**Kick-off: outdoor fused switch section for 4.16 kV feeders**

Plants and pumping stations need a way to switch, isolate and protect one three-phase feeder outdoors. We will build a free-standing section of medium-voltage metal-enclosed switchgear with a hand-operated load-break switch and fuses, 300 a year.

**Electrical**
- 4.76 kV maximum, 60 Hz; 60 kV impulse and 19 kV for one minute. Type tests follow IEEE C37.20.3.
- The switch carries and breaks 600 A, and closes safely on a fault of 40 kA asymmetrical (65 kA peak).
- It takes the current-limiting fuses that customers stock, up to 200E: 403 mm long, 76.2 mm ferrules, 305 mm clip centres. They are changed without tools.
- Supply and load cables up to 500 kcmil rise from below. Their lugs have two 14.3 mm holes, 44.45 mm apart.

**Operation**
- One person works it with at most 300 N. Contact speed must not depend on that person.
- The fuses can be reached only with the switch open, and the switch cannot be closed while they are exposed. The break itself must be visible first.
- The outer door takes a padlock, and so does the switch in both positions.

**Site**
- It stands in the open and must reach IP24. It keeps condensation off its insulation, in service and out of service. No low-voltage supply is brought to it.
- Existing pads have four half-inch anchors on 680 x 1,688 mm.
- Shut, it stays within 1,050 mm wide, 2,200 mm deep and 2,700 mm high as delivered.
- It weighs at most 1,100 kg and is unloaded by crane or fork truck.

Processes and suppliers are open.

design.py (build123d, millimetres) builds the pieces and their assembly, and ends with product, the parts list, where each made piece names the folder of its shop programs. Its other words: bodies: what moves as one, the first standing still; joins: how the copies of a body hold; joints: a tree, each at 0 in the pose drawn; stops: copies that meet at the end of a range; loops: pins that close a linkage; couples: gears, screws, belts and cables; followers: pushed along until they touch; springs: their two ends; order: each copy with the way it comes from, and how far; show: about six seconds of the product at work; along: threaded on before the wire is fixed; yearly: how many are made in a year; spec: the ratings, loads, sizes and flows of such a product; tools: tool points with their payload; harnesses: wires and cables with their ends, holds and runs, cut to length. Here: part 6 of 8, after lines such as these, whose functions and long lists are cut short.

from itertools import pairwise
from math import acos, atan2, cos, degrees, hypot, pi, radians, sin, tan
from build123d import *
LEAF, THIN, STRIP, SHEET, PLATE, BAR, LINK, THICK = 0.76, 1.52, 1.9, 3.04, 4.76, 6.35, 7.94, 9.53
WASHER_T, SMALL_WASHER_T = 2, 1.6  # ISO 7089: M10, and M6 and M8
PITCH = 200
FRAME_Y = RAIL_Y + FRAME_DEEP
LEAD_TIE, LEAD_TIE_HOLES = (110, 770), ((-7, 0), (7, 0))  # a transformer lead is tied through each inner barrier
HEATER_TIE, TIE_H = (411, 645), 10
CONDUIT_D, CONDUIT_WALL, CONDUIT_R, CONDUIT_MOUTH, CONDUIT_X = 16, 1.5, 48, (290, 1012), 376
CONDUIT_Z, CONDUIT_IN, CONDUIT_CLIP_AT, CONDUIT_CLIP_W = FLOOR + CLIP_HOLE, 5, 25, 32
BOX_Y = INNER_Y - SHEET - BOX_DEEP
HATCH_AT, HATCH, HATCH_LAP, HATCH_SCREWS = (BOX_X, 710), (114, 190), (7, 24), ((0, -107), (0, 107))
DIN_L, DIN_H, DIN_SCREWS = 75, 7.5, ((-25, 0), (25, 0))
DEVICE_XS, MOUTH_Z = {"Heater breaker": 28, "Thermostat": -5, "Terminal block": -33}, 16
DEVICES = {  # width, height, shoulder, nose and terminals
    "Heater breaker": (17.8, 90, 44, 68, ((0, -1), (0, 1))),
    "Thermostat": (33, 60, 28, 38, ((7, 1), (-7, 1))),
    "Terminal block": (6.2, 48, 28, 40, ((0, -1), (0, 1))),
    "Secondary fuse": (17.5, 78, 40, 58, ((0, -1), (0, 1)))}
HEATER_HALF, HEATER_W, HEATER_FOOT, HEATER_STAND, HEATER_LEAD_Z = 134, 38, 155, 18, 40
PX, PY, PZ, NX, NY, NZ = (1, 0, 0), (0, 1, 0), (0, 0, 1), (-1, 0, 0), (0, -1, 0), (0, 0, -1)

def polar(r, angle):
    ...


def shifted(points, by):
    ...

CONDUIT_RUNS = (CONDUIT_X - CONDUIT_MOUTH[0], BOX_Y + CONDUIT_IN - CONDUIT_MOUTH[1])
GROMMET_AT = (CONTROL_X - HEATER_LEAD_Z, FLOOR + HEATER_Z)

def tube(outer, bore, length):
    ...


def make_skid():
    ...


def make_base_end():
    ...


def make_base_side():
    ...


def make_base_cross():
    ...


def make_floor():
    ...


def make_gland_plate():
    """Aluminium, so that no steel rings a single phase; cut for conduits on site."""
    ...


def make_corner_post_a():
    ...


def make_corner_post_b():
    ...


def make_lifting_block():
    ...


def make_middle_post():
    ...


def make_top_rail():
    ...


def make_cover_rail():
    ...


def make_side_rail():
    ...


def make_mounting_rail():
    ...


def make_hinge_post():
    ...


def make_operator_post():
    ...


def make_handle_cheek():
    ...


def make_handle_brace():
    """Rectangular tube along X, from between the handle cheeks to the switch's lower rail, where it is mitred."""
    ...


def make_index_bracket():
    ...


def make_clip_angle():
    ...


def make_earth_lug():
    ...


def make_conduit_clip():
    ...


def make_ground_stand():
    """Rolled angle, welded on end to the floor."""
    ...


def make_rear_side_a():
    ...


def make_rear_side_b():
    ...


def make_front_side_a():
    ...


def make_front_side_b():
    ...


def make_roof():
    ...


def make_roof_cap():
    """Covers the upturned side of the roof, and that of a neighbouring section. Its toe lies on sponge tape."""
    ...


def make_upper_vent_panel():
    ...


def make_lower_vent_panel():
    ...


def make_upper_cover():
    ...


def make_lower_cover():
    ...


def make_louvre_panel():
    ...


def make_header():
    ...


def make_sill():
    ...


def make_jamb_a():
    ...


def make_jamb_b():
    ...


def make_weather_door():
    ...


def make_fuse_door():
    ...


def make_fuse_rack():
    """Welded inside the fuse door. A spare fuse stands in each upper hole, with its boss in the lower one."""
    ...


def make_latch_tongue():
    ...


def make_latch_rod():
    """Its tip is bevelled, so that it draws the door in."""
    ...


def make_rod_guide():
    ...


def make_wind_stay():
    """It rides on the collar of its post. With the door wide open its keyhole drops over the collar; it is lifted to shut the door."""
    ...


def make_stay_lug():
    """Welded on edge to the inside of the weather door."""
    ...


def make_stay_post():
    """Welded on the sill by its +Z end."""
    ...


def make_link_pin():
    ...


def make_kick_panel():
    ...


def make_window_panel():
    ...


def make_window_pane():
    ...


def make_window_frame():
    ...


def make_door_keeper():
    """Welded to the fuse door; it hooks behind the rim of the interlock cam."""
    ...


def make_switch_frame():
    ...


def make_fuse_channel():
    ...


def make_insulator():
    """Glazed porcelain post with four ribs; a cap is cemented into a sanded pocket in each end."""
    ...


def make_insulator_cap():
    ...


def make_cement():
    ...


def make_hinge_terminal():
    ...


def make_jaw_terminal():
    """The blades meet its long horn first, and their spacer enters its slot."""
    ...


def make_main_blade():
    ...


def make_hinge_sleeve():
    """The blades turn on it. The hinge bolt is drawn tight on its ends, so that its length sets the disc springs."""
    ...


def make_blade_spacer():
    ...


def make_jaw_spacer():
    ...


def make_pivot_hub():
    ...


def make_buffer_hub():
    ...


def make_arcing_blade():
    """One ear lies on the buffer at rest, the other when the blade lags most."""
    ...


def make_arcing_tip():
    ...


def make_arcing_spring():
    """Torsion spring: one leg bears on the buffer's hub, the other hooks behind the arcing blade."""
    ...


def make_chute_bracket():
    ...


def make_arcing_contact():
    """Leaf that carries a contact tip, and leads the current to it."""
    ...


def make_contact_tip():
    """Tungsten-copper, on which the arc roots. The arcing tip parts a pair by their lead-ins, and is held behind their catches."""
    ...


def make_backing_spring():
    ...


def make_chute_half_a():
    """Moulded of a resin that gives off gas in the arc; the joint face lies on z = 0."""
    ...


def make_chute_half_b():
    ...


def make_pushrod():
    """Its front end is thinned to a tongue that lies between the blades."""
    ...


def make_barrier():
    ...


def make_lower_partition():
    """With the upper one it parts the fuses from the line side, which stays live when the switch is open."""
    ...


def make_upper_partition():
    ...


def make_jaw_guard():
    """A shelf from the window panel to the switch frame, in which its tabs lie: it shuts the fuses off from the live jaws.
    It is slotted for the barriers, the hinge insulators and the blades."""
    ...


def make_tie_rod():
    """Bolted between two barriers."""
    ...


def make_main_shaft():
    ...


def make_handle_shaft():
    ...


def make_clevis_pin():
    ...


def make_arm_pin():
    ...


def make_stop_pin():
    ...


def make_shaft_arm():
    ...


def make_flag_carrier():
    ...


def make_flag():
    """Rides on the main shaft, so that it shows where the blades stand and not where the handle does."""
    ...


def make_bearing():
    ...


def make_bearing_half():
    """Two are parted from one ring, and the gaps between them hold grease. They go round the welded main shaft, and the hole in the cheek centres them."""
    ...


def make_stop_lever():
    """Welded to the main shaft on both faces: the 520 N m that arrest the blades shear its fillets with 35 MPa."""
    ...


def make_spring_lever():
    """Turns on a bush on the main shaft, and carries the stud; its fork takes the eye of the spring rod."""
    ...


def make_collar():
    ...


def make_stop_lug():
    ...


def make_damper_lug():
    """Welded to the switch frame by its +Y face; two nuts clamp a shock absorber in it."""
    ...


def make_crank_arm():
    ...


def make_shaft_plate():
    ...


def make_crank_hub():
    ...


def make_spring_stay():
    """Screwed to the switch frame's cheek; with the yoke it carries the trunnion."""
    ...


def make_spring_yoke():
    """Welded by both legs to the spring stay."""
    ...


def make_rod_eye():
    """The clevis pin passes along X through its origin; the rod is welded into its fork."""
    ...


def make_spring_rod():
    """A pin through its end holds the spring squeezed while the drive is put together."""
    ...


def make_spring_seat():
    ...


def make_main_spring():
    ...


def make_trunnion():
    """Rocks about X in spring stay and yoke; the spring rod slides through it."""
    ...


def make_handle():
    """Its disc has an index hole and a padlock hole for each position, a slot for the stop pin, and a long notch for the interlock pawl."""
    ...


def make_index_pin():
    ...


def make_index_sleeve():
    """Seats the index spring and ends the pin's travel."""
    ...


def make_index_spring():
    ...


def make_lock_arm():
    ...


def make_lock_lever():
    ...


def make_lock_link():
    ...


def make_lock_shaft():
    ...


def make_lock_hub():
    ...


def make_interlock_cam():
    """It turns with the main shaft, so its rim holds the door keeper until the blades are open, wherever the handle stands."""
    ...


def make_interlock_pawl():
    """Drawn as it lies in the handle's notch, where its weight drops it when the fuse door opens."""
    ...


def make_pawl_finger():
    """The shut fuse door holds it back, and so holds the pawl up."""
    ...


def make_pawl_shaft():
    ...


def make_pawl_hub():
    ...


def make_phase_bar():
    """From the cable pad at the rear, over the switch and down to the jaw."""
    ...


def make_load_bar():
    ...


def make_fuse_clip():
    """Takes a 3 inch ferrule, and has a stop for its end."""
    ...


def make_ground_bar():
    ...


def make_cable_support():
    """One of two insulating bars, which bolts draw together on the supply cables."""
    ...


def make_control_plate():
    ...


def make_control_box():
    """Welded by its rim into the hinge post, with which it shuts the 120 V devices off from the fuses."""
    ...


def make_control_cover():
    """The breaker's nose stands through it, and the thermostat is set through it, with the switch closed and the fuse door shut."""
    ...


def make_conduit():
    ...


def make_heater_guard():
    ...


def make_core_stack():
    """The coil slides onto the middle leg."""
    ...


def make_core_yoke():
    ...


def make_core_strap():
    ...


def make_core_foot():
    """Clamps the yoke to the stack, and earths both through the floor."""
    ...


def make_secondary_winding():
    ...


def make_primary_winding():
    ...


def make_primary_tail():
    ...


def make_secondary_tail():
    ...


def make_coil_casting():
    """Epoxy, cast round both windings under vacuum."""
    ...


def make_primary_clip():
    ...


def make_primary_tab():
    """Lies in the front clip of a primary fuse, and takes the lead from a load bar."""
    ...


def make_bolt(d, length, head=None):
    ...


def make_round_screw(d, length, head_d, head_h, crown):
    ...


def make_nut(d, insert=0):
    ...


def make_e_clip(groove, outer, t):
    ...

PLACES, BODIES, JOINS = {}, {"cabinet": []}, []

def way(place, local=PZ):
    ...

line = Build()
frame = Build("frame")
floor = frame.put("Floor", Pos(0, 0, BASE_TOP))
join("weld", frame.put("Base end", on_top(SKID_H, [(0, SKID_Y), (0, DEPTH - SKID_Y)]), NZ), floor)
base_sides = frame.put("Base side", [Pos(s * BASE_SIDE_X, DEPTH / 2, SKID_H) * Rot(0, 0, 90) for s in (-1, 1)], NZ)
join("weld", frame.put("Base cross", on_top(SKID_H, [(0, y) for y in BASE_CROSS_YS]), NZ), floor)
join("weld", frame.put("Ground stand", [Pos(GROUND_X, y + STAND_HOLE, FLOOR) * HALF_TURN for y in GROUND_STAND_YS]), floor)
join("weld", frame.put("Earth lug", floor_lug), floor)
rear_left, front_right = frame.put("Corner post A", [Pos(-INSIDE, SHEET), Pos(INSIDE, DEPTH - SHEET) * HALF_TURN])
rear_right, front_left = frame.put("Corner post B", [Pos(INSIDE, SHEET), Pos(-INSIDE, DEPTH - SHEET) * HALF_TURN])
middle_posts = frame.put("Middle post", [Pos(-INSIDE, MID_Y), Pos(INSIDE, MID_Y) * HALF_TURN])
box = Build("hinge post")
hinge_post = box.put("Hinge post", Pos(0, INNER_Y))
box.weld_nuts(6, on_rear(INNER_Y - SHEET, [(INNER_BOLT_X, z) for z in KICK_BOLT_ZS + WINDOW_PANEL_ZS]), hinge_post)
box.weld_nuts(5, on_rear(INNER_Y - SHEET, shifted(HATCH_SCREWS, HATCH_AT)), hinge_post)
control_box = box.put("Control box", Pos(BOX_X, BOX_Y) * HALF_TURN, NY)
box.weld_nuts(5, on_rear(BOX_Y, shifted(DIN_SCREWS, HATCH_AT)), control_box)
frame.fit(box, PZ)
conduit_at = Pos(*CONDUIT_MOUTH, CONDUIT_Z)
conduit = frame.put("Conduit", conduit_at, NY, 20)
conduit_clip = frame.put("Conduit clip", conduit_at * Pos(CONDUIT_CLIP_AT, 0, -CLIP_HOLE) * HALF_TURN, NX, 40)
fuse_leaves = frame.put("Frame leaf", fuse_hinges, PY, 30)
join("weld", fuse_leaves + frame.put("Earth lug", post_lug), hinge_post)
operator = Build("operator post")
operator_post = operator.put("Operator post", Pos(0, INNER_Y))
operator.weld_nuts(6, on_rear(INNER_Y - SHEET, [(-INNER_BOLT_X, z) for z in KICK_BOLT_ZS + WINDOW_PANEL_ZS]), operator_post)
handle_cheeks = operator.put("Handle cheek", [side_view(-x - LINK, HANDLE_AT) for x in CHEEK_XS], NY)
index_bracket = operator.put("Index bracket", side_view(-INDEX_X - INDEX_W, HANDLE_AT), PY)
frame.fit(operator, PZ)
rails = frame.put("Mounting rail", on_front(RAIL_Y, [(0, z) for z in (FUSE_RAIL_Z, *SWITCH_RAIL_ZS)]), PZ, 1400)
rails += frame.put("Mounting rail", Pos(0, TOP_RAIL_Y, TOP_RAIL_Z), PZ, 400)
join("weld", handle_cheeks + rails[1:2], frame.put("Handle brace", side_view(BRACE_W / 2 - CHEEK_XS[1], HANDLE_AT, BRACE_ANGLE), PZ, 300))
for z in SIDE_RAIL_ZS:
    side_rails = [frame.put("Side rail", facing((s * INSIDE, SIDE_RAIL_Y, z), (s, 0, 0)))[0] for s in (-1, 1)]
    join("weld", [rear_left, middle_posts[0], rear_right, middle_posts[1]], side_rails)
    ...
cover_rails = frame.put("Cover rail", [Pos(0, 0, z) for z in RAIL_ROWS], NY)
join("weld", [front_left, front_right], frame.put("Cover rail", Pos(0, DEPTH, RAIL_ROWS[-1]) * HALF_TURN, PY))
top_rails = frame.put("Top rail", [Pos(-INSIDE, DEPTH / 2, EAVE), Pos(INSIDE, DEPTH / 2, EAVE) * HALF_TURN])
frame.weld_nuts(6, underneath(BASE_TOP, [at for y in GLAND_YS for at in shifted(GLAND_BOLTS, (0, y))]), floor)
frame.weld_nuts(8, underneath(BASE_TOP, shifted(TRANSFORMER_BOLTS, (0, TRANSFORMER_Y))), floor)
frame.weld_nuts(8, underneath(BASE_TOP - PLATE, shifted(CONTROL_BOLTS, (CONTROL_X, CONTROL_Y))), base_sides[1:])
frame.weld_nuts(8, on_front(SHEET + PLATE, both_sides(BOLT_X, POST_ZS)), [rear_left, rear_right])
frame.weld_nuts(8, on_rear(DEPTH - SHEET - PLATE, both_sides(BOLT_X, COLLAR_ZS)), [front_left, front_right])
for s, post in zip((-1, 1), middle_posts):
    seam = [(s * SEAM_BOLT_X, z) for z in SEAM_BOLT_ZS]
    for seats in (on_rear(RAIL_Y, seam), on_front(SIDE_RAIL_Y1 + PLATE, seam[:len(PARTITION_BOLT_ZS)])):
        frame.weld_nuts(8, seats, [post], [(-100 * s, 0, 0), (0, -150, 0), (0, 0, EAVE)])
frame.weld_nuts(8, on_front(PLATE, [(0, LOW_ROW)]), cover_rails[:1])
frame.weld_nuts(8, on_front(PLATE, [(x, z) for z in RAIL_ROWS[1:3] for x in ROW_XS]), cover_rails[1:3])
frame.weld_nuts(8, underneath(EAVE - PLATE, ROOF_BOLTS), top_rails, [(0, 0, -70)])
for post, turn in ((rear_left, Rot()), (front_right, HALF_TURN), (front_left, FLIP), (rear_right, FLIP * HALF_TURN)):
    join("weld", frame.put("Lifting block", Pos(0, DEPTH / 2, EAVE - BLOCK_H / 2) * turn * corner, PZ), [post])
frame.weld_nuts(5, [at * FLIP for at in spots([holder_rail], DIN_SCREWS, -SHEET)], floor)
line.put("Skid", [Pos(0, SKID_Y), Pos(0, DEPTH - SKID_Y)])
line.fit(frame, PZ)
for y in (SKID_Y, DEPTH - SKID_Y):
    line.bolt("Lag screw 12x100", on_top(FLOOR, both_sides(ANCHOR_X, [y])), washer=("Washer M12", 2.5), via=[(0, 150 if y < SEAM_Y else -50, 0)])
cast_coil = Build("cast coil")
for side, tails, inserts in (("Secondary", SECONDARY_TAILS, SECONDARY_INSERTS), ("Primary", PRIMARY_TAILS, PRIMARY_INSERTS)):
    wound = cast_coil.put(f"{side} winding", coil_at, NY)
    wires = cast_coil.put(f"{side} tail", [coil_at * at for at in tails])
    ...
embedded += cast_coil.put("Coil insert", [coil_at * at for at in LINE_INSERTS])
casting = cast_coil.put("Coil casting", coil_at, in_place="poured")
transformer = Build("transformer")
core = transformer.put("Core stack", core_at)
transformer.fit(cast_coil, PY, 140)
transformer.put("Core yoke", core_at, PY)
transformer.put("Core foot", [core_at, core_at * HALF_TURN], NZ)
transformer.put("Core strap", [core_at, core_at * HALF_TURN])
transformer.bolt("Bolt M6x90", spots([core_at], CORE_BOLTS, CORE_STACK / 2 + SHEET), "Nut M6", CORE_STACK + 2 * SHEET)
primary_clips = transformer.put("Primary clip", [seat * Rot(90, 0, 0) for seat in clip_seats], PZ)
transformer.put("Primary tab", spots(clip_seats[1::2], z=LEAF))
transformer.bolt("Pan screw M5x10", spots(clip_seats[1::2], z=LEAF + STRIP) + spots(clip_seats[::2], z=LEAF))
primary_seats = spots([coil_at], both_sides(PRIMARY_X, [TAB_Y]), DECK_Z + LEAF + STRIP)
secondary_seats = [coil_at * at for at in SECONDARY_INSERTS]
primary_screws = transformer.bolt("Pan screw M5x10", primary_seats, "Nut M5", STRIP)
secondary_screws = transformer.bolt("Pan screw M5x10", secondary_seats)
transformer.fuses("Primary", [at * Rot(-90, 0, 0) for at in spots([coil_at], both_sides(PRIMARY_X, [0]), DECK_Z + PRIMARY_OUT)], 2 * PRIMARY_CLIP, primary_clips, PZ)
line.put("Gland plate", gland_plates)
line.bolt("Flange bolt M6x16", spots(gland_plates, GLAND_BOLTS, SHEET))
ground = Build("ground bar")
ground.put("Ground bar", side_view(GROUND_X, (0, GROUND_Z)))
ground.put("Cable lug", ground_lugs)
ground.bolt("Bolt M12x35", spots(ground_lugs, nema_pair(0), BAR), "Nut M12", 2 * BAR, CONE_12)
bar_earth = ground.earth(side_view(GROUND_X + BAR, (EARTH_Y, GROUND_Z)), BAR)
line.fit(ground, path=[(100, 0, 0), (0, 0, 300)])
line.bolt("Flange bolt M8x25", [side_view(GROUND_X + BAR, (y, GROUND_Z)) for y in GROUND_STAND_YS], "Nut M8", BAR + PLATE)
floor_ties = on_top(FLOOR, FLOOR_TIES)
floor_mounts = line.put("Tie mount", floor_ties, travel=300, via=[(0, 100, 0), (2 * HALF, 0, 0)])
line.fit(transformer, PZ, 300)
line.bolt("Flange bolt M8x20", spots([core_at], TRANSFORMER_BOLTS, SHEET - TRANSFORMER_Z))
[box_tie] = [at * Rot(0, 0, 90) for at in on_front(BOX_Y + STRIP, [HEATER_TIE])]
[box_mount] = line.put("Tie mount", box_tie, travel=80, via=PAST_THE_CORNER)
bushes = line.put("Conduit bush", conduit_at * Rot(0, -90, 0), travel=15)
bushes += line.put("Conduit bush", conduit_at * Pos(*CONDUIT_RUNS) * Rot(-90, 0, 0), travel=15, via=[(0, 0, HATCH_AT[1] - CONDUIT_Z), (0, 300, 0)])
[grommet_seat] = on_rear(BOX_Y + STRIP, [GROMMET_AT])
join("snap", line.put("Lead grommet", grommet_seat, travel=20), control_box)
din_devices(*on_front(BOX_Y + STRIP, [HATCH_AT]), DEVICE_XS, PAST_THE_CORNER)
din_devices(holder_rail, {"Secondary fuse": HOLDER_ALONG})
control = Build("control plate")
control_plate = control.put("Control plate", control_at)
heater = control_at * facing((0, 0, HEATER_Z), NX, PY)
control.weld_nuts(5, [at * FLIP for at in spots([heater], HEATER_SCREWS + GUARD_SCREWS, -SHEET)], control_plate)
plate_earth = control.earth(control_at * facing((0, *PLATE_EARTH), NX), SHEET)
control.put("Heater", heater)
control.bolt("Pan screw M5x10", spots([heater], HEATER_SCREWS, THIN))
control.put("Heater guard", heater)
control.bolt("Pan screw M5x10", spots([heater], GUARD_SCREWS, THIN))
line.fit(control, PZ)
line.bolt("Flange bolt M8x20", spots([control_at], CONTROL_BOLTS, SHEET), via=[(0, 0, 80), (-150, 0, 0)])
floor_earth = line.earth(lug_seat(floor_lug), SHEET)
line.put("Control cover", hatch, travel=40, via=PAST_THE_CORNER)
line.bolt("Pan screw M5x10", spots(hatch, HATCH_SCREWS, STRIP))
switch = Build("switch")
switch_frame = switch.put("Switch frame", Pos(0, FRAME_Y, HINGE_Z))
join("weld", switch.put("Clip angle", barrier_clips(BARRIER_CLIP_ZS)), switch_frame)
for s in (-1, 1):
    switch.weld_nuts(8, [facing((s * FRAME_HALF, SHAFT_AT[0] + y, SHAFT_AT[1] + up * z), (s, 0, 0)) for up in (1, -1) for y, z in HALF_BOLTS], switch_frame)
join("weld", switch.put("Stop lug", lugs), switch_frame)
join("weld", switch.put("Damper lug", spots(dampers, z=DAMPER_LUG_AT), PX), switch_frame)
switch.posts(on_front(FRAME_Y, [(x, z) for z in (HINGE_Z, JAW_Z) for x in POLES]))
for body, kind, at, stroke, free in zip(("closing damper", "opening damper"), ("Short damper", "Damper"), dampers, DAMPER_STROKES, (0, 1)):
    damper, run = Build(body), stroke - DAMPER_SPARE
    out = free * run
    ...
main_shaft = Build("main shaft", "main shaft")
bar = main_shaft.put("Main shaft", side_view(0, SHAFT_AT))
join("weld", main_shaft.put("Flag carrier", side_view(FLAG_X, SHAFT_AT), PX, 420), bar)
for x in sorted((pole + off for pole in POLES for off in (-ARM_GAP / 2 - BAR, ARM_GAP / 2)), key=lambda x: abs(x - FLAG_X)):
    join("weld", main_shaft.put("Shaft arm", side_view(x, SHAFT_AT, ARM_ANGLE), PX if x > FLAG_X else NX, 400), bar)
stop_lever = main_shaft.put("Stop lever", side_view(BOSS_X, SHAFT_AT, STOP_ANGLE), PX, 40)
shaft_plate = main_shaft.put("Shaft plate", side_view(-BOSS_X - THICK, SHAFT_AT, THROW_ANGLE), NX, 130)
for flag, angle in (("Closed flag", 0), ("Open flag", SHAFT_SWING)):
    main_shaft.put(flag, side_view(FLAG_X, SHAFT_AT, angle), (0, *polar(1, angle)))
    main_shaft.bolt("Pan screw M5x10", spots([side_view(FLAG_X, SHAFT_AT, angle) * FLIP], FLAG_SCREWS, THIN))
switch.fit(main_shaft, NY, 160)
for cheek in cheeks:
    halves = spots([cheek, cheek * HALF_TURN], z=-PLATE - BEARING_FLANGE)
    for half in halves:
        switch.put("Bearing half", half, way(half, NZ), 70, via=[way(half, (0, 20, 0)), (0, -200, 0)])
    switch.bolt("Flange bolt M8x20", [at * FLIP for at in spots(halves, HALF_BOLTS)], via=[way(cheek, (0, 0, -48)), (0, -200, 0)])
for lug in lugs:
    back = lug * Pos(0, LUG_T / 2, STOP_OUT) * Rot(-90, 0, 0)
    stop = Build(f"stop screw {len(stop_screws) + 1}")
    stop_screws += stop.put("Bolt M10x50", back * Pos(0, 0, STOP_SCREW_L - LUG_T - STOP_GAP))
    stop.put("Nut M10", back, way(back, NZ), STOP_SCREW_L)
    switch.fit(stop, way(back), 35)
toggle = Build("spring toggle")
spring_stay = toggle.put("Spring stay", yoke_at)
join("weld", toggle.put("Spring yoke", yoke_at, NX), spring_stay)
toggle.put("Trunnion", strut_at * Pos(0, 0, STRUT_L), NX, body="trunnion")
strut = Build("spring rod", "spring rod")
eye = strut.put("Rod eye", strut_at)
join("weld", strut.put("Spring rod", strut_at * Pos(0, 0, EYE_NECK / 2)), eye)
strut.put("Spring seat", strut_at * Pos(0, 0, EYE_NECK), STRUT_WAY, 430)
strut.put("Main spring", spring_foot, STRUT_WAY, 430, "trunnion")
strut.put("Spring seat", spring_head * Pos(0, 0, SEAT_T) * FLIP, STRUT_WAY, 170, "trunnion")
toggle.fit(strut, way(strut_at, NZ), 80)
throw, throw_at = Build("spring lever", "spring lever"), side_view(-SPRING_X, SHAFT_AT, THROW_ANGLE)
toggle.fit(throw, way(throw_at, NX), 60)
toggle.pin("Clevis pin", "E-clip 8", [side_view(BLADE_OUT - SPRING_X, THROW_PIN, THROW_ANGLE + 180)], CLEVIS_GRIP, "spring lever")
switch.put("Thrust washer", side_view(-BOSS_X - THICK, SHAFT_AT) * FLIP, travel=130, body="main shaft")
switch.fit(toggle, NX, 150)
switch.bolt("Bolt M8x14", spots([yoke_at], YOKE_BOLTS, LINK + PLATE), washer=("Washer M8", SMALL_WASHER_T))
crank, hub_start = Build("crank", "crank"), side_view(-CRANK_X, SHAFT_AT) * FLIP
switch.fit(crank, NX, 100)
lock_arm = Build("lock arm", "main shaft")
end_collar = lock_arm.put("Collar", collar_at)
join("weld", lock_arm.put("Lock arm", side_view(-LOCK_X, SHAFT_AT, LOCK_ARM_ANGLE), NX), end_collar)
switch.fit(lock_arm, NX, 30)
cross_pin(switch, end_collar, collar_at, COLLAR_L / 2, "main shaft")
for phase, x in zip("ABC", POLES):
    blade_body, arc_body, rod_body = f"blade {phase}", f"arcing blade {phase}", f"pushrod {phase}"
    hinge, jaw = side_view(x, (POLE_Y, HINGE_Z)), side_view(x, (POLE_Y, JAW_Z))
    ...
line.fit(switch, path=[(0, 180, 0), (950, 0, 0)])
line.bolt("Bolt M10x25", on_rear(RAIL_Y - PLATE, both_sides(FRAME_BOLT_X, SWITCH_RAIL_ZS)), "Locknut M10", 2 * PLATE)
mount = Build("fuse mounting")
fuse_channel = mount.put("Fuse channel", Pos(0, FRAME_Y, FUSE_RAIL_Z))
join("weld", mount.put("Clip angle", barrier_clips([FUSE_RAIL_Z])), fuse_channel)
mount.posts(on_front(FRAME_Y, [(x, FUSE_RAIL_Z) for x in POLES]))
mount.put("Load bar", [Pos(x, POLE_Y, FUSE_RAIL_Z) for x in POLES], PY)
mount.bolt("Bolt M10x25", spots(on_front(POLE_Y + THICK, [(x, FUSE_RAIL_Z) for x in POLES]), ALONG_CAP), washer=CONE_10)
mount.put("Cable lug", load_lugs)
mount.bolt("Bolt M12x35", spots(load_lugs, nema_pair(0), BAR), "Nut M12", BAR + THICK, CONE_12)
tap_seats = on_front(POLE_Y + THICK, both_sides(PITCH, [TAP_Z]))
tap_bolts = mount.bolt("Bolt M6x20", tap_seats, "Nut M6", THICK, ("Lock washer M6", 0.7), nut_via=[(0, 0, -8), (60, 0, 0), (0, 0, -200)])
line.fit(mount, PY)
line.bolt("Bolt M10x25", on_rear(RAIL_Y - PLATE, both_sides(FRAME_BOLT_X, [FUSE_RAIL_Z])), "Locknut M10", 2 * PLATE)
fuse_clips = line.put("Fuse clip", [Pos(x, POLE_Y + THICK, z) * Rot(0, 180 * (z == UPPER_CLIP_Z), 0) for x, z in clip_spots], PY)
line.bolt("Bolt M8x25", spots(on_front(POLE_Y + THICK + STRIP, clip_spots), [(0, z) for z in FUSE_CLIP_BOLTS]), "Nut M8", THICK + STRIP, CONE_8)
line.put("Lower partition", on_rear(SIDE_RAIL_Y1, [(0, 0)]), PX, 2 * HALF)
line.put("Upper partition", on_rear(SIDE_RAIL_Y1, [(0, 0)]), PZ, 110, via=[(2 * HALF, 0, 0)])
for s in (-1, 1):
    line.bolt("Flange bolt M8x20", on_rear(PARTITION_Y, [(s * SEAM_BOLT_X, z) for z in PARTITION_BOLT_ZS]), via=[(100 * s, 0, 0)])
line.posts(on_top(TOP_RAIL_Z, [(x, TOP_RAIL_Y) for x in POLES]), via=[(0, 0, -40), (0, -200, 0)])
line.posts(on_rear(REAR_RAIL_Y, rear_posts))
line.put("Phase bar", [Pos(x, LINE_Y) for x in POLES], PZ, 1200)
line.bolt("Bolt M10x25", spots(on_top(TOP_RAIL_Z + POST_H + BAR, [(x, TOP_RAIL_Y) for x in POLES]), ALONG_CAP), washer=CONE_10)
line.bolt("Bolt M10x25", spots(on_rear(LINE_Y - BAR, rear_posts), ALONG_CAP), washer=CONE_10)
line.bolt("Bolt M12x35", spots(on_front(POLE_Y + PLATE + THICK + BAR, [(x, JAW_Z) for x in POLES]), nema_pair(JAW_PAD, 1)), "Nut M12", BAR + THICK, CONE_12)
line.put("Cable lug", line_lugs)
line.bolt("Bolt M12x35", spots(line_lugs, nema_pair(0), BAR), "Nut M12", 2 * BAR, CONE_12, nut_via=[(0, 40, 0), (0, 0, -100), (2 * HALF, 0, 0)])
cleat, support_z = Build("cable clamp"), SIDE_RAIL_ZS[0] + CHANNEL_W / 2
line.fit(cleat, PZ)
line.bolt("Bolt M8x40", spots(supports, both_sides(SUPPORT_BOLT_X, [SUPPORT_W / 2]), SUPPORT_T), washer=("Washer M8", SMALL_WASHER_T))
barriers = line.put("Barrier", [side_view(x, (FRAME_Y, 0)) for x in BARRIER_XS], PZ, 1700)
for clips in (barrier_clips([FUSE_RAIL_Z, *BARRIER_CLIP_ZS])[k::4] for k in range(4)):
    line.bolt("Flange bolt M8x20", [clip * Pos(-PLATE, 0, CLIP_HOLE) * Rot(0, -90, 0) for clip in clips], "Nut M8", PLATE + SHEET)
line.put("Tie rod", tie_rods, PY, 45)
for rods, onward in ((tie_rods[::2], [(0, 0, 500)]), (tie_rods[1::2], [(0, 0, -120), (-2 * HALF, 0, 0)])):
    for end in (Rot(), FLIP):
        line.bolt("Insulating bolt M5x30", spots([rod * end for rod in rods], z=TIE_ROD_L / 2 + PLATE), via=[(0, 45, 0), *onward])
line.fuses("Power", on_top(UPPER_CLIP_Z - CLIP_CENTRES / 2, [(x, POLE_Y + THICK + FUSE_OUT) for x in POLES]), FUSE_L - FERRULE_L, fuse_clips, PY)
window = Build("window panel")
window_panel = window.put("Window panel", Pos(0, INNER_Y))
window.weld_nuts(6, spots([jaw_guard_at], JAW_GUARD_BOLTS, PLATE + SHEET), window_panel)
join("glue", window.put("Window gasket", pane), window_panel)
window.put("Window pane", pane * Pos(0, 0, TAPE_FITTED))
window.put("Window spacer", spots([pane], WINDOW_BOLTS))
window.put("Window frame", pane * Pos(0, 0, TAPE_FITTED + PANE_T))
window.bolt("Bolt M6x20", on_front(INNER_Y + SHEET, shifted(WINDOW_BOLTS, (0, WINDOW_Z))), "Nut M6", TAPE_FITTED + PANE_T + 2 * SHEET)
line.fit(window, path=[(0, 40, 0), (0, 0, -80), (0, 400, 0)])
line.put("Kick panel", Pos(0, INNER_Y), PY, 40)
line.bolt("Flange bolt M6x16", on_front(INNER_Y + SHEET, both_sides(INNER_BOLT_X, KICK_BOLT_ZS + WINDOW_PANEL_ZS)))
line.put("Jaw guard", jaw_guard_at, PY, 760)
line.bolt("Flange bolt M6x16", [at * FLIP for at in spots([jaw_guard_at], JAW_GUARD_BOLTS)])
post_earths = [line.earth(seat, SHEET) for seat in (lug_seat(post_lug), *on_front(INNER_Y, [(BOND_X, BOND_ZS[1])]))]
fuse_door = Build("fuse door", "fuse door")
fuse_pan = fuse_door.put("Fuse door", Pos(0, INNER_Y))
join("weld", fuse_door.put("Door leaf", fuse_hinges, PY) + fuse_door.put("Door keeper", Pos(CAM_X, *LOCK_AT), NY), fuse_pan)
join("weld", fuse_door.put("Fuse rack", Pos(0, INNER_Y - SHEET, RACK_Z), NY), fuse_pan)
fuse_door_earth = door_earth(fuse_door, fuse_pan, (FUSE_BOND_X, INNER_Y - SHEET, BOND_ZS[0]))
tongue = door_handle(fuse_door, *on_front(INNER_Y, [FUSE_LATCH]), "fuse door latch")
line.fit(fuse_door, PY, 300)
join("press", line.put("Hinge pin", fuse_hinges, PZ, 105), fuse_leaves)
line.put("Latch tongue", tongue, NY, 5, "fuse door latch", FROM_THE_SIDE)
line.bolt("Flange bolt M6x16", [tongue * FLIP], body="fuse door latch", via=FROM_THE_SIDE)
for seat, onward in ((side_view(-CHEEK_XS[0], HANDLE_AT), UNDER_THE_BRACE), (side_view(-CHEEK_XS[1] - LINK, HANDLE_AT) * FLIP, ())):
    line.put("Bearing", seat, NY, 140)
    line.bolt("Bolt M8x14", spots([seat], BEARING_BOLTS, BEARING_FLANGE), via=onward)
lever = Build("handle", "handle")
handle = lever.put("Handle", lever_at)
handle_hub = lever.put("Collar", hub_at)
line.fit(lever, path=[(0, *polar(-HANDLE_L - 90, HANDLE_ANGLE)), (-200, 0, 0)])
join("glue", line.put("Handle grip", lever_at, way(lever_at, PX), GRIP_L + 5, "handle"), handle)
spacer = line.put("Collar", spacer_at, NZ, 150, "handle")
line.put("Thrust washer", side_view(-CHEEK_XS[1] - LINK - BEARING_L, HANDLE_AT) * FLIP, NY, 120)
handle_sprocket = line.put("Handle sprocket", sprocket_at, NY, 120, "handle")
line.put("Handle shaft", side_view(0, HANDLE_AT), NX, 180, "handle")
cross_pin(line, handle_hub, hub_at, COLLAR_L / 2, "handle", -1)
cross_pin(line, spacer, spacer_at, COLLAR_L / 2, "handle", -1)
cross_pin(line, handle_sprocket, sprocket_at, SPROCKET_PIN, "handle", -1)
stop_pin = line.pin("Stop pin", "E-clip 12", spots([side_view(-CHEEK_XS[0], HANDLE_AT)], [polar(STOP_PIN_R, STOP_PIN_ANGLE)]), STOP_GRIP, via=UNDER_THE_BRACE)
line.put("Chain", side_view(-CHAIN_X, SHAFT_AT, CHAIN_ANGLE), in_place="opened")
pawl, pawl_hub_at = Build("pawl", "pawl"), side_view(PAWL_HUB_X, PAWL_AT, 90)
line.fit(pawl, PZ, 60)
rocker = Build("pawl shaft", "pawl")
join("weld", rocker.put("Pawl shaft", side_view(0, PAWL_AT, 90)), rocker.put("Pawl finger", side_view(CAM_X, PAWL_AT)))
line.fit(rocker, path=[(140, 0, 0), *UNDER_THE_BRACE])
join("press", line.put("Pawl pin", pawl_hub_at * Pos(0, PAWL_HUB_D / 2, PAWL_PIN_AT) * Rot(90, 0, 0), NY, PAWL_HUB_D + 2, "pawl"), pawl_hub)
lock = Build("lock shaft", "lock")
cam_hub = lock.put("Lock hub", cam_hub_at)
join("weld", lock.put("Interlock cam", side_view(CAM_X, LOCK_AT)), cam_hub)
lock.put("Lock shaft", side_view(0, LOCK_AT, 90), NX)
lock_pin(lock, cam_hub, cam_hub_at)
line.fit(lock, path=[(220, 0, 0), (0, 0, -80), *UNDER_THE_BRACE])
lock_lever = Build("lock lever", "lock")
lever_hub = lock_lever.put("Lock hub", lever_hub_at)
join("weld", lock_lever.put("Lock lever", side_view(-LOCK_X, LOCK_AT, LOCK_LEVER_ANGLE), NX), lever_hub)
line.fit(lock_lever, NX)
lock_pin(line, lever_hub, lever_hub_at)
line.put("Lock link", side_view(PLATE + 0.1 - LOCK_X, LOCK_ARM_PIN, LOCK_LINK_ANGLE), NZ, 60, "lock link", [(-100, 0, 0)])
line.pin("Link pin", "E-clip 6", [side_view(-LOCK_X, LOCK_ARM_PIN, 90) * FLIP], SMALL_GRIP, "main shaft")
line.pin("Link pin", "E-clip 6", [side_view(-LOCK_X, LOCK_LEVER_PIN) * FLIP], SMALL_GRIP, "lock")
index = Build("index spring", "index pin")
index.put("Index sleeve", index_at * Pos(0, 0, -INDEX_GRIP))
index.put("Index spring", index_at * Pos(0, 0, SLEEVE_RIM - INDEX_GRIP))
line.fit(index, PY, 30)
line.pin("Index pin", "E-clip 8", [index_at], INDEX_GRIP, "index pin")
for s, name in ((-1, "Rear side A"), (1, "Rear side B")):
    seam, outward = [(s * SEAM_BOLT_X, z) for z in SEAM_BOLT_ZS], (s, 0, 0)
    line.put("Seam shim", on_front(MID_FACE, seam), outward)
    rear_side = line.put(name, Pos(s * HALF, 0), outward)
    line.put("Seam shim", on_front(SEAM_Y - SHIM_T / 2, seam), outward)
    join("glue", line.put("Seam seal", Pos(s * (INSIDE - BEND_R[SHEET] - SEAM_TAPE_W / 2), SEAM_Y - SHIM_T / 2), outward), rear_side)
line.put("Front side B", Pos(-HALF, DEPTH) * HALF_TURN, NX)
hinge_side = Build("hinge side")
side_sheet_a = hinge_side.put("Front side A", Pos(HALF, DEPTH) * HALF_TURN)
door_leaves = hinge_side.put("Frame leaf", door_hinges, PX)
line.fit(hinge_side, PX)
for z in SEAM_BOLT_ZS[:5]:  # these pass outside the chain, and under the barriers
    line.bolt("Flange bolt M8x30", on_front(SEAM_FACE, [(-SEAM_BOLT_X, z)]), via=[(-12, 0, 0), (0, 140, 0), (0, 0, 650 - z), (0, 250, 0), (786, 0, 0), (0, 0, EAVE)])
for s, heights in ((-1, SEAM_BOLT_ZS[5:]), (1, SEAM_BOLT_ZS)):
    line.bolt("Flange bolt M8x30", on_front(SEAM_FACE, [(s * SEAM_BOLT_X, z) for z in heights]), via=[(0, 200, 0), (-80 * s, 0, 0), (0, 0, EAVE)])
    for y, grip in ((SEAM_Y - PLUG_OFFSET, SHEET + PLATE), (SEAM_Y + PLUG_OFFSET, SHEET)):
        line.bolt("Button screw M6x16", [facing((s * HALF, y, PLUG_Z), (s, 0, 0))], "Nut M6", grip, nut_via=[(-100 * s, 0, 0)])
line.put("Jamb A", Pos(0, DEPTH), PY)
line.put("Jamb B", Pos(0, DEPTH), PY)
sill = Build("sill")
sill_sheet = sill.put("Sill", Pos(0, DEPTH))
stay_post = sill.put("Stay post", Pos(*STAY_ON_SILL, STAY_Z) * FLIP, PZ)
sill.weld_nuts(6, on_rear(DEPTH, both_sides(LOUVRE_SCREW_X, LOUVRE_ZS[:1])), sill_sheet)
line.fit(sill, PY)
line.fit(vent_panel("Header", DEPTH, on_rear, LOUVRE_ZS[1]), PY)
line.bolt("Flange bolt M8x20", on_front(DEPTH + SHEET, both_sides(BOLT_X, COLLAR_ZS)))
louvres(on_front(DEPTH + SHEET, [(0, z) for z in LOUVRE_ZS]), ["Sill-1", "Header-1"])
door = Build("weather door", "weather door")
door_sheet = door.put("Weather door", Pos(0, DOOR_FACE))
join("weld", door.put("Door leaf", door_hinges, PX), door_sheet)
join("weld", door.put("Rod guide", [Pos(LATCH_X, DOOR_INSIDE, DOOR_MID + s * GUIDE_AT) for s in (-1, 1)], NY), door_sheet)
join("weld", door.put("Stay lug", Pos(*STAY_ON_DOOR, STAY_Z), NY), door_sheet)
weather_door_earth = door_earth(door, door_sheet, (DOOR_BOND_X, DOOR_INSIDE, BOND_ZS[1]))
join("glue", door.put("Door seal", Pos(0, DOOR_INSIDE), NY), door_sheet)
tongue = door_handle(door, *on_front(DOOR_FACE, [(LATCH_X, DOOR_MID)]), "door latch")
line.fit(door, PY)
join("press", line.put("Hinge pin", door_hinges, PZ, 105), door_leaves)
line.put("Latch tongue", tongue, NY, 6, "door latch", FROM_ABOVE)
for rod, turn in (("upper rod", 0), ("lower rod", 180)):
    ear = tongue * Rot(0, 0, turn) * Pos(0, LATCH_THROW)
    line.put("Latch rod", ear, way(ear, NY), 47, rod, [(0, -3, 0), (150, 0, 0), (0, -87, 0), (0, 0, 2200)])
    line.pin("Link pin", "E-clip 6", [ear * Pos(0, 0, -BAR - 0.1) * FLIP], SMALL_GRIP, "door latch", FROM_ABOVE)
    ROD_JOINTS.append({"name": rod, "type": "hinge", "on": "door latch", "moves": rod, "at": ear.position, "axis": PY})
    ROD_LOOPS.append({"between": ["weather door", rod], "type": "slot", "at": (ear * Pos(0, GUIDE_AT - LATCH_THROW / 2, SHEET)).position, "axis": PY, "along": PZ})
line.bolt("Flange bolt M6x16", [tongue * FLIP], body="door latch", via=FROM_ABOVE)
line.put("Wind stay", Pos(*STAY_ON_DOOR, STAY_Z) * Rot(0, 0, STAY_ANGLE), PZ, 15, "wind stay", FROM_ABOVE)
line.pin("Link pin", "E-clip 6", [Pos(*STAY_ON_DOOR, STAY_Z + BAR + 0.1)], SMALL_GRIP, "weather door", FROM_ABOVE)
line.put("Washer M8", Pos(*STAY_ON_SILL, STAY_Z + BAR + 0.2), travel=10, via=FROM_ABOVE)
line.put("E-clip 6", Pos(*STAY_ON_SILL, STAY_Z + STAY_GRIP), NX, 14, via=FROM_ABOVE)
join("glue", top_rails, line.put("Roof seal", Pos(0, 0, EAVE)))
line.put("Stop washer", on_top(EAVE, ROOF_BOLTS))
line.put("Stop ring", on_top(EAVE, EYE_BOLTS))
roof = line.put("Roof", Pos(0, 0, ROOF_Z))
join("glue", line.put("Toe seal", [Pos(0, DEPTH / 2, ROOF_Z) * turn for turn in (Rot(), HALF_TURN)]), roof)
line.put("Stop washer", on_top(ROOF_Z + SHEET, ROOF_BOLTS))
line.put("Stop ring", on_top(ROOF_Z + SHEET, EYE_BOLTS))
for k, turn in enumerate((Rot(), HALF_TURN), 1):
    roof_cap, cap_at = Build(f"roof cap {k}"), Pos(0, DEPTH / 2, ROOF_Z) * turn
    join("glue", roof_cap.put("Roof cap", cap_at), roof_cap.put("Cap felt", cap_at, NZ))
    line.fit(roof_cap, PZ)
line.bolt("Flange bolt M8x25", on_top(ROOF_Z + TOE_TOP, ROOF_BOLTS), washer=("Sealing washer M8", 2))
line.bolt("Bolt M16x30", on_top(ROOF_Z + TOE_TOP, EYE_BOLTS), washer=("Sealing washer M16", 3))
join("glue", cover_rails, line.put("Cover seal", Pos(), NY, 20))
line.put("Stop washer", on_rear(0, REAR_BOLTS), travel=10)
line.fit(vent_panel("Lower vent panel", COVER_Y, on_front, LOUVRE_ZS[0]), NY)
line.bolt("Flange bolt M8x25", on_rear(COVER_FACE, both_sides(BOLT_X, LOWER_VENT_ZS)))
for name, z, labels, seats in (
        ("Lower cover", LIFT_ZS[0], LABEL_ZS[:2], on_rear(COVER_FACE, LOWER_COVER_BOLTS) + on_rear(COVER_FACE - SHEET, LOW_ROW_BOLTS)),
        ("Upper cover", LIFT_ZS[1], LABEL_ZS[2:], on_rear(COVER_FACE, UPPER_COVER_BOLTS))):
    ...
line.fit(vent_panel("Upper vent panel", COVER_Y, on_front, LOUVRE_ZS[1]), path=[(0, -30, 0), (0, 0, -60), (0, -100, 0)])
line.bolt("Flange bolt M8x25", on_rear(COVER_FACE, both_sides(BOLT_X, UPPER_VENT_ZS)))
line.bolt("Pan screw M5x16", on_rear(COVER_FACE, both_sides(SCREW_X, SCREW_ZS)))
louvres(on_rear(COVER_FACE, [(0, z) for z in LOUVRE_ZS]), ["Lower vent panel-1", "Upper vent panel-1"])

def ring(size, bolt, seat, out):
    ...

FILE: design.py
def terminal(device, number):
    _, height, _, _, terminals = DEVICES[device]
    [place], (x, end) = PLACES[device], terminals[number - 1]
    return {"on": f"{device}-1", "by": "ferrule", "at": (place * Pos(x, end * height / 2, MOUTH_Z)).position, "out": way(place, (0, end, 0))}


def tie(mount, place):
    return {"tie": mount, "at": (place * Pos(0, 0, TIE_H)).position, "along": way(place, PX)}


HEATER_AMPS, EARTH_WIRE = 2.1, "AWG12 flex green-yellow"
IN_CONDUIT = [(conduit_at * Pos(x, y)).position for x, y in (
    (10, 0), *shifted([polar(CONDUIT_R, angle) for angle in (-90, -60, -30, 0)], (CONDUIT_RUNS[0] - CONDUIT_R, CONDUIT_R)),
    *((CONDUIT_RUNS[0], CONDUIT_RUNS[1] * k / 4) for k in (1, 2, 3, 4)))]
BOX_WIRE_Y = BOX_Y + STRIP + DIN_H + MOUTH_Z
HARNESSES = [
    *({"name": f"Primary lead {phase}", "after": barriers[k + 1],
       "ends": {"bar": ring(6, tap_bolts[k], tap_seats[k], (-side, 0, 0)), "fuse": ring(5, primary_screws[k], primary_seats[k], PY)},
       "holds": {"barrier": {"tie": barriers[k + 1], "at": (side * (PITCH / 2 + 6), FRAME_Y + LEAD_TIE[0], LEAD_TIE[1]), "along": NZ}},
       "runs": [["bar", 210, "barrier", 480, "fuse"]],
       "wires": [[phase, "bar.1", "fuse.1", "AWG8 silicone 5000 V red", 0.24]]} for k, (phase, side) in enumerate(zip("AC", (-1, 1)))),
    {"name": "Secondary lead", "after": "@control plate",
     "ends": {"X1": ring(5, secondary_screws[1], secondary_seats[1], PX), "fuse": terminal("Secondary fuse", 2)},
     "runs": [["X1", 130, "fuse"]], "wires": [["X1", "X1.1", "fuse.1", "AWG12 600 V black", HEATER_AMPS]]},
    {"name": "Heater feed", "after": "@control plate",
     "ends": {"fuse": terminal("Secondary fuse", 1), "X2": ring(5, secondary_screws[0], secondary_seats[0], NX), "bond": ring(6, *bar_earth, NZ),
              "breaker": terminal("Heater breaker", 1), "neutral": terminal("Terminal block", 1)},
     "holds": {"mouth": {"at": (conduit_at * Pos(-12, 0)).position, "along": PX}, "box": {"at": (HATCH_AT[0], BOX_WIRE_Y, HATCH_AT[1] - 130), "along": PZ},
               **{f"t{k}": tie(*hold) for k, hold in enumerate(zip(floor_mounts, floor_ties))}},
     "runs": [["bond", 215, "t0", 145, "t1", 150, "X2"], ["X2", 145, "t2", 80, "t3", 165, "mouth"], ["fuse", 55, "mouth"],
              {"via": ["mouth", 1090, *IN_CONDUIT, (CONDUIT_X, BOX_WIRE_Y + 8, CONDUIT_Z + 40), "box"], "in": conduit[0]},
              ["box", 90, "breaker"], ["box", 115, "neutral"]],
     "wires": [["L", "fuse.1", "breaker.1", "AWG14 600 V black", HEATER_AMPS], ["N", "X2.1", "neutral.1", "AWG14 600 V white", HEATER_AMPS],
               ["N>PE", "X2.1", "bond.1", "AWG14 600 V green-yellow"]]},
    {"name": "Breaker link", "after": "@control plate",
     "ends": {"breaker": terminal("Heater breaker", 2), "thermostat": terminal("Thermostat", 1)},
     "runs": [["breaker", 70, "thermostat"]],
     "wires": [["L1", "breaker.1", "thermostat.1", "AWG14 600 V black", HEATER_AMPS]]},
    {"name": "Heater leads", "after": "@control plate",
     "ends": {"heater": {"on": "Heater-1", "by": "lead", "at": (heater * Pos(HEATER_HALF, 0, HEATER_LEAD_Z)).position, "out": PY, "row": PZ, "pitch": 10},
              "thermostat": terminal("Thermostat", 2), "neutral": terminal("Terminal block", 2)},
     "holds": {"t": tie(box_mount, box_tie)},
     "runs": [["heater", 275, grommet_seat.position, (GROMMET_AT[0], BOX_WIRE_Y, GROMMET_AT[1] + 25), "t", 145, "thermostat"], ["t", 125, "neutral"]],
     "wires": [["L2", "thermostat.1", "heater.1", "AWG16 PTFE black", HEATER_AMPS], ["N", "heater.2", "neutral.1", "AWG16 PTFE white", HEATER_AMPS]]},
    {"name": "Heater bond", "after": "Control cover-1",
     "ends": {"floor": ring(6, *floor_earth, PZ), "plate": ring(6, *plate_earth, NY)},
     "runs": [["floor", 105, "plate"]], "wires": [["PE", "floor.1", "plate.1", EARTH_WIRE]]},
    {"name": "Fuse door bond", "after": "Hinge pin-1",
     "ends": {"post": ring(6, *post_earths[0], NZ), "door": ring(6, *fuse_door_earth, NZ)},
     "runs": [["post", 400, "door"]], "wires": [["PE", "post.1", "door.1", EARTH_WIRE]]},
    {"name": "Weather door bond", "after": "Hinge pin-3",
     "ends": {"post": ring(6, *post_earths[1], NZ), "door": ring(6, *weather_door_earth, NZ)},
     "runs": [["post", 420, "door"]], "wires": [["PE", "post.1", "door.1", EARTH_WIRE]]},
]


def copies(name, piece):
    return [place * piece for place in PLACES[name]]


if __name__ == "__main__":
    assembly = Compound(children=[
        *copies("Skid", make_skid()),  # Skid
        *copies("Base end", make_base_end()),  # Base end
        *copies("Base side", make_base_side()),  # Base side
        *copies("Base cross", make_base_cross()),  # Base cross
        *copies("Floor", make_floor()),  # Floor
        *copies("Corner post A", make_corner_post_a()),  # Corner post A
        *copies("Corner post B", make_corner_post_b()),  # Corner post B
        *copies("Middle post", make_middle_post()),  # Middle post
        *copies("Hinge post", make_hinge_post()),  # Hinge post
        *copies("Operator post", make_operator_post()),  # Operator post
        *copies("Handle cheek", make_handle_cheek()),  # Handle cheek
        *copies("Index bracket", make_index_bracket()),  # Index bracket
        *copies("Top rail", make_top_rail()),  # Top rail
        *copies("Cover rail", make_cover_rail()),  # Cover rail
        *copies("Side rail", make_side_rail()),  # Side rail
        *copies("Mounting rail", make_mounting_rail()),  # Mounting rail
        *copies("Clip angle", make_clip_angle()),  # Clip angle
        *copies("Earth lug", make_earth_lug()),  # Earth lug
        *copies("Rear side A", make_rear_side_a()),  # Rear side A
        *copies("Rear side B", make_rear_side_b()),  # Rear side B
        *copies("Front side A", make_front_side_a()),  # Front side A
        *copies("Front side B", make_front_side_b()),  # Front side B
        *copies("Roof cap", make_roof_cap()),  # Roof cap
        *copies("Header", make_header()),  # Header
        *copies("Sill", make_sill()),  # Sill
        *copies("Jamb A", make_jamb_a()),  # Jamb A
        *copies("Jamb B", make_jamb_b()),  # Jamb B
        *copies("Weather door", make_weather_door()),  # Weather door
        *copies("Rod guide", make_rod_guide()),  # Rod guide
        *copies("Fuse door", make_fuse_door()),  # Fuse door
        *copies("Door keeper", make_door_keeper()),  # Door keeper
        *copies("Fuse rack", make_fuse_rack()),  # Fuse rack
        *copies("Kick panel", make_kick_panel()),  # Kick panel
        *copies("Window panel", make_window_panel()),  # Window panel
        *copies("Window frame", make_window_frame()),  # Window frame
        *copies("Control plate", make_control_plate()),  # Control plate
        *copies("Roof", make_roof()),  # Roof
        *copies("Upper vent panel", make_upper_vent_panel()),  # Upper vent panel
        *copies("Lower vent panel", make_lower_vent_panel()),  # Lower vent panel
        *copies("Upper cover", make_upper_cover()),  # Upper cover
        *copies("Lower cover", make_lower_cover()),  # Lower cover
        *copies("Louvre panel", make_louvre_panel()),  # Louvre panel
        *copies("Heater guard", make_heater_guard()),  # Heater guard
        *copies("Gland plate", make_gland_plate()),  # Gland plate
        *copies("Window pane", make_window_pane()),  # Window pane
        *copies("Latch tongue", make_latch_tongue()),  # Latch tongue
        *copies("Latch rod", make_latch_rod()),  # Latch rod
        *copies("Wind stay", make_wind_stay()),  # Wind stay
        *copies("Main shaft", make_main_shaft()),  # Main shaft
        *copies("Shaft arm", make_shaft_arm()),  # Shaft arm
        *copies("Flag carrier", make_flag_carrier()),  # Flag carrier
        *copies("Closed flag", make_flag()),  # Closed flag
        *copies("Open flag", make_flag()),  # Open flag
        *copies("Handle shaft", make_handle_shaft()),  # Handle shaft
        *copies("Collar", make_collar()),  # Collar
        *copies("Shaft plate", make_shaft_plate()),  # Shaft plate
        *copies("Crank arm", make_crank_arm()),  # Crank arm
        *copies("Spring lever", make_spring_lever()),  # Spring lever
        *copies("Stop lever", make_stop_lever()),  # Stop lever
        *copies("Crank hub", make_crank_hub()),  # Crank hub
        *copies("Rod eye", make_rod_eye()),  # Rod eye
        *copies("Spring rod", make_spring_rod()),  # Spring rod
        *copies("Handle", make_handle()),  # Handle
        *copies("Interlock cam", make_interlock_cam()),  # Interlock cam
        *copies("Interlock pawl", make_interlock_pawl()),  # Interlock pawl

        *copies("Switch frame", make_switch_frame()),  # Switch frame
        *copies("Fuse channel", make_fuse_channel()),  # Fuse channel
        *copies("Stop lug", make_stop_lug()),  # Stop lug
        *copies("Damper lug", make_damper_lug()),  # Damper lug
        *copies("Link pin", make_link_pin()),  # Link pin
        *copies("Clevis pin", make_clevis_pin()),  # Clevis pin
        *copies("Index pin", make_index_pin()),  # Index pin
        *copies("Spring seat", make_spring_seat()),  # Spring seat
        *copies("Insulator cap", make_insulator_cap()),  # Insulator cap
        *copies("Main blade", make_main_blade()),  # Main blade
        *copies("Arcing blade", make_arcing_blade()),  # Arcing blade
        *copies("Chute bracket", make_chute_bracket()),  # Chute bracket
        *copies("Phase bar", make_phase_bar()),  # Phase bar
        *copies("Load bar", make_load_bar()),  # Load bar
        *copies("Ground bar", make_ground_bar()),  # Ground bar
        *copies("Hinge terminal", make_hinge_terminal()),  # Hinge terminal
        *copies("Jaw terminal", make_jaw_terminal()),  # Jaw terminal
        *copies("Blade spacer", make_blade_spacer()),  # Blade spacer
        *copies("Jaw spacer", make_jaw_spacer()),  # Jaw spacer
        *copies("Pivot hub", make_pivot_hub()),  # Pivot hub
        *copies("Pawl hub", make_pawl_hub()),  # Pawl hub
        *copies("Index sleeve", make_index_sleeve()),  # Index sleeve
        *copies("Bearing", make_bearing()),  # Bearing
        *copies("Trunnion", make_trunnion()),  # Trunnion
        *copies("Pushrod", make_pushrod()),  # Pushrod
        *copies("Barrier", make_barrier()),  # Barrier
        *copies("Lower partition", make_lower_partition()),  # Lower partition
        *copies("Upper partition", make_upper_partition()),  # Upper partition
        *copies("Jaw guard", make_jaw_guard()),  # Jaw guard
        *copies("Cable support", make_cable_support()),  # Cable support
        *copies("Tie rod", make_tie_rod()),  # Tie rod
        *copies("Insulator", make_insulator()),  # Insulator
        *copies("Cement", make_cement()),  # Cement
        *copies("Chute half A", make_chute_half_a()),  # Chute half A
        *copies("Chute half B", make_chute_half_b()),  # Chute half B
        *copies("Arcing tip", make_arcing_tip()),  # Arcing tip
        *copies("Arcing contact", make_arcing_contact()),  # Arcing contact
        *copies("Fuse clip", make_fuse_clip()),  # Fuse clip
        *copies("Main spring", make_main_spring()),  # Main spring
        *copies("Arcing spring", make_arcing_spring()),  # Arcing spring
        *copies("Index spring", make_index_spring()),  # Index spring
        *copies("Core stack", make_core_stack()),  # Core stack
        *copies("Core yoke", make_core_yoke()),  # Core yoke
        *copies("Core strap", make_core_strap()),  # Core strap
        *copies("Core foot", make_core_foot()),  # Core foot
        *copies("Secondary winding", make_secondary_winding()),  # Secondary winding
        *copies("Primary winding", make_primary_winding()),  # Primary winding
        *copies("Secondary tail", make_secondary_tail()),  # Secondary tail
        *copies("Primary tail", make_primary_tail()),  # Primary tail
        *copies("Coil casting", make_coil_casting()),  # Coil casting
        *copies("Primary clip", make_primary_clip()),  # Primary clip
        *copies("Primary tab", make_primary_tab()),  # Primary tab
        *copies("Stay lug", make_stay_lug()),  # Stay lug
        *copies("Stay post", make_stay_post()),  # Stay post
        *copies("Pawl finger", make_pawl_finger()),  # Pawl finger
        *copies("Pawl shaft", make_pawl_shaft()),  # Pawl shaft
        *copies("Buffer hub", make_buffer_hub()),  # Buffer hub
        *copies("Lifting block", make_lifting_block()),  # Lifting block
        *copies("Handle brace", make_handle_brace()),  # Handle brace
        *copies("Ground stand", make_ground_stand()),  # Ground stand
        *copies("Control box", make_control_box()),  # Control box
        *copies("Control cover", make_control_cover()),  # Control cover
        *copies("Conduit", make_conduit()),  # Conduit
        *copies("Conduit clip", make_conduit_clip()),  # Conduit clip
        *copies("Lock arm", make_lock_arm()),  # Lock arm
        *copies("Lock link", make_lock_link()),  # Lock link
        *copies("Lock lever", make_lock_lever()),  # Lock lever
        *copies("Lock shaft", make_lock_shaft()),  # Lock shaft
        *copies("Lock hub", make_lock_hub()),  # Lock hub
        *copies("Arm pin", make_arm_pin()),  # Arm pin
        *copies("Hinge sleeve", make_hinge_sleeve()),  # Hinge sleeve
        *copies("Bearing half", make_bearing_half()),  # Bearing half
        *copies("Spring stay", make_spring_stay()),  # Spring stay
        *copies("Spring yoke", make_spring_yoke()),  # Spring yoke
        *copies("Stop pin", make_stop_pin()),  # Stop pin
        *copies("Contact tip", make_contact_tip()),  # Contact tip
        *copies("Backing spring", make_backing_spring()),  # Backing spring
        *copies("Insulating bolt M5x30", make_bolt(5, 30)),  # Insulating bolt M5x30
        *copies("Insulating nut M5", make_nut(5)),  # Insulating nut M5
        *copies("Bolt M6x20", make_bolt(6, 20)),  # Bolt M6x20
        *copies("Bolt M6x90", make_bolt(6, 90)),  # Bolt M6x90
        *copies("Bolt M8x14", make_bolt(8, 14)),  # Bolt M8x14
        *copies("Bolt M8x25", make_bolt(8, 25)),  # Bolt M8x25
        *copies("Bolt M8x40", make_bolt(8, 40)),  # Bolt M8x40
        *copies("Bolt M10x20", make_bolt(10, 20)),  # Bolt M10x20
        *copies("Bolt M10x25", make_bolt(10, 25)),  # Bolt M10x25
        *copies("Bolt M10x30", make_bolt(10, 30)),  # Bolt M10x30
        *copies("Bolt M10x45", make_bolt(10, 45)),  # Bolt M10x45
        *copies("Bolt M10x50", make_bolt(10, 50)),  # Bolt M10x50
        *copies("Bolt M10x80", make_bolt(10, 80)),  # Bolt M10x80
        *copies("Bolt M10x90", make_bolt(10, 90)),  # Bolt M10x90
        *copies("Bolt M10x100", make_bolt(10, 100)),  # Bolt M10x100
        *copies("Bolt M12x35", make_bolt(12, 35)),  # Bolt M12x35
        *copies("Bolt M16x30", make_bolt(16, 30)),  # Bolt M16x30
        *copies("Earth bolt M6x16", make_bolt(6, 16)),  # Earth bolt M6x16
        *copies("Nut M5", make_nut(5)),  # Nut M5
        *copies("Nut M6", make_nut(6)),  # Nut M6
        *copies("Nut M8", make_nut(8)),  # Nut M8
        *copies("Nut M10", make_nut(10)),  # Nut M10
        *copies("Nut M12", make_nut(12)),  # Nut M12
        *copies("Locknut M10", make_nut(10, 3)),  # Locknut M10
        *copies("Washer M8", tube(16, 8.4, SMALL_WASHER_T)),  # Washer M8
        *copies("Washer M10", tube(20, 10.5, 2)),  # Washer M10
        *copies("Washer M12", tube(24, 13, 2.5)),  # Washer M12
        *copies("Pan screw M5x10", make_round_screw(5, 10, 9.5, 3.7, 2)),  # Pan screw M5x10
        *copies("Pan screw M5x16", make_round_screw(5, 16, 9.5, 3.7, 2)),  # Pan screw M5x16
        *copies("Pan screw M6x30", make_round_screw(6, 30, 12, 4.6, 2.5)),  # Pan screw M6x30
        *copies("Button screw M6x16", make_round_screw(6, 16, 10.5, 3.3, 2.8)),  # Button screw M6x16
        *copies("Socket screw M6x25", make_round_screw(6, 25, 10, 6, 0.5)),  # Socket screw M6x25
        *copies("E-clip 6", make_e_clip(6, 12, 0.7)),  # E-clip 6
        *copies("E-clip 8", make_e_clip(8, 16, 1)),  # E-clip 8
        *copies("E-clip 12", make_e_clip(12, 23, 1.3)),  # E-clip 12
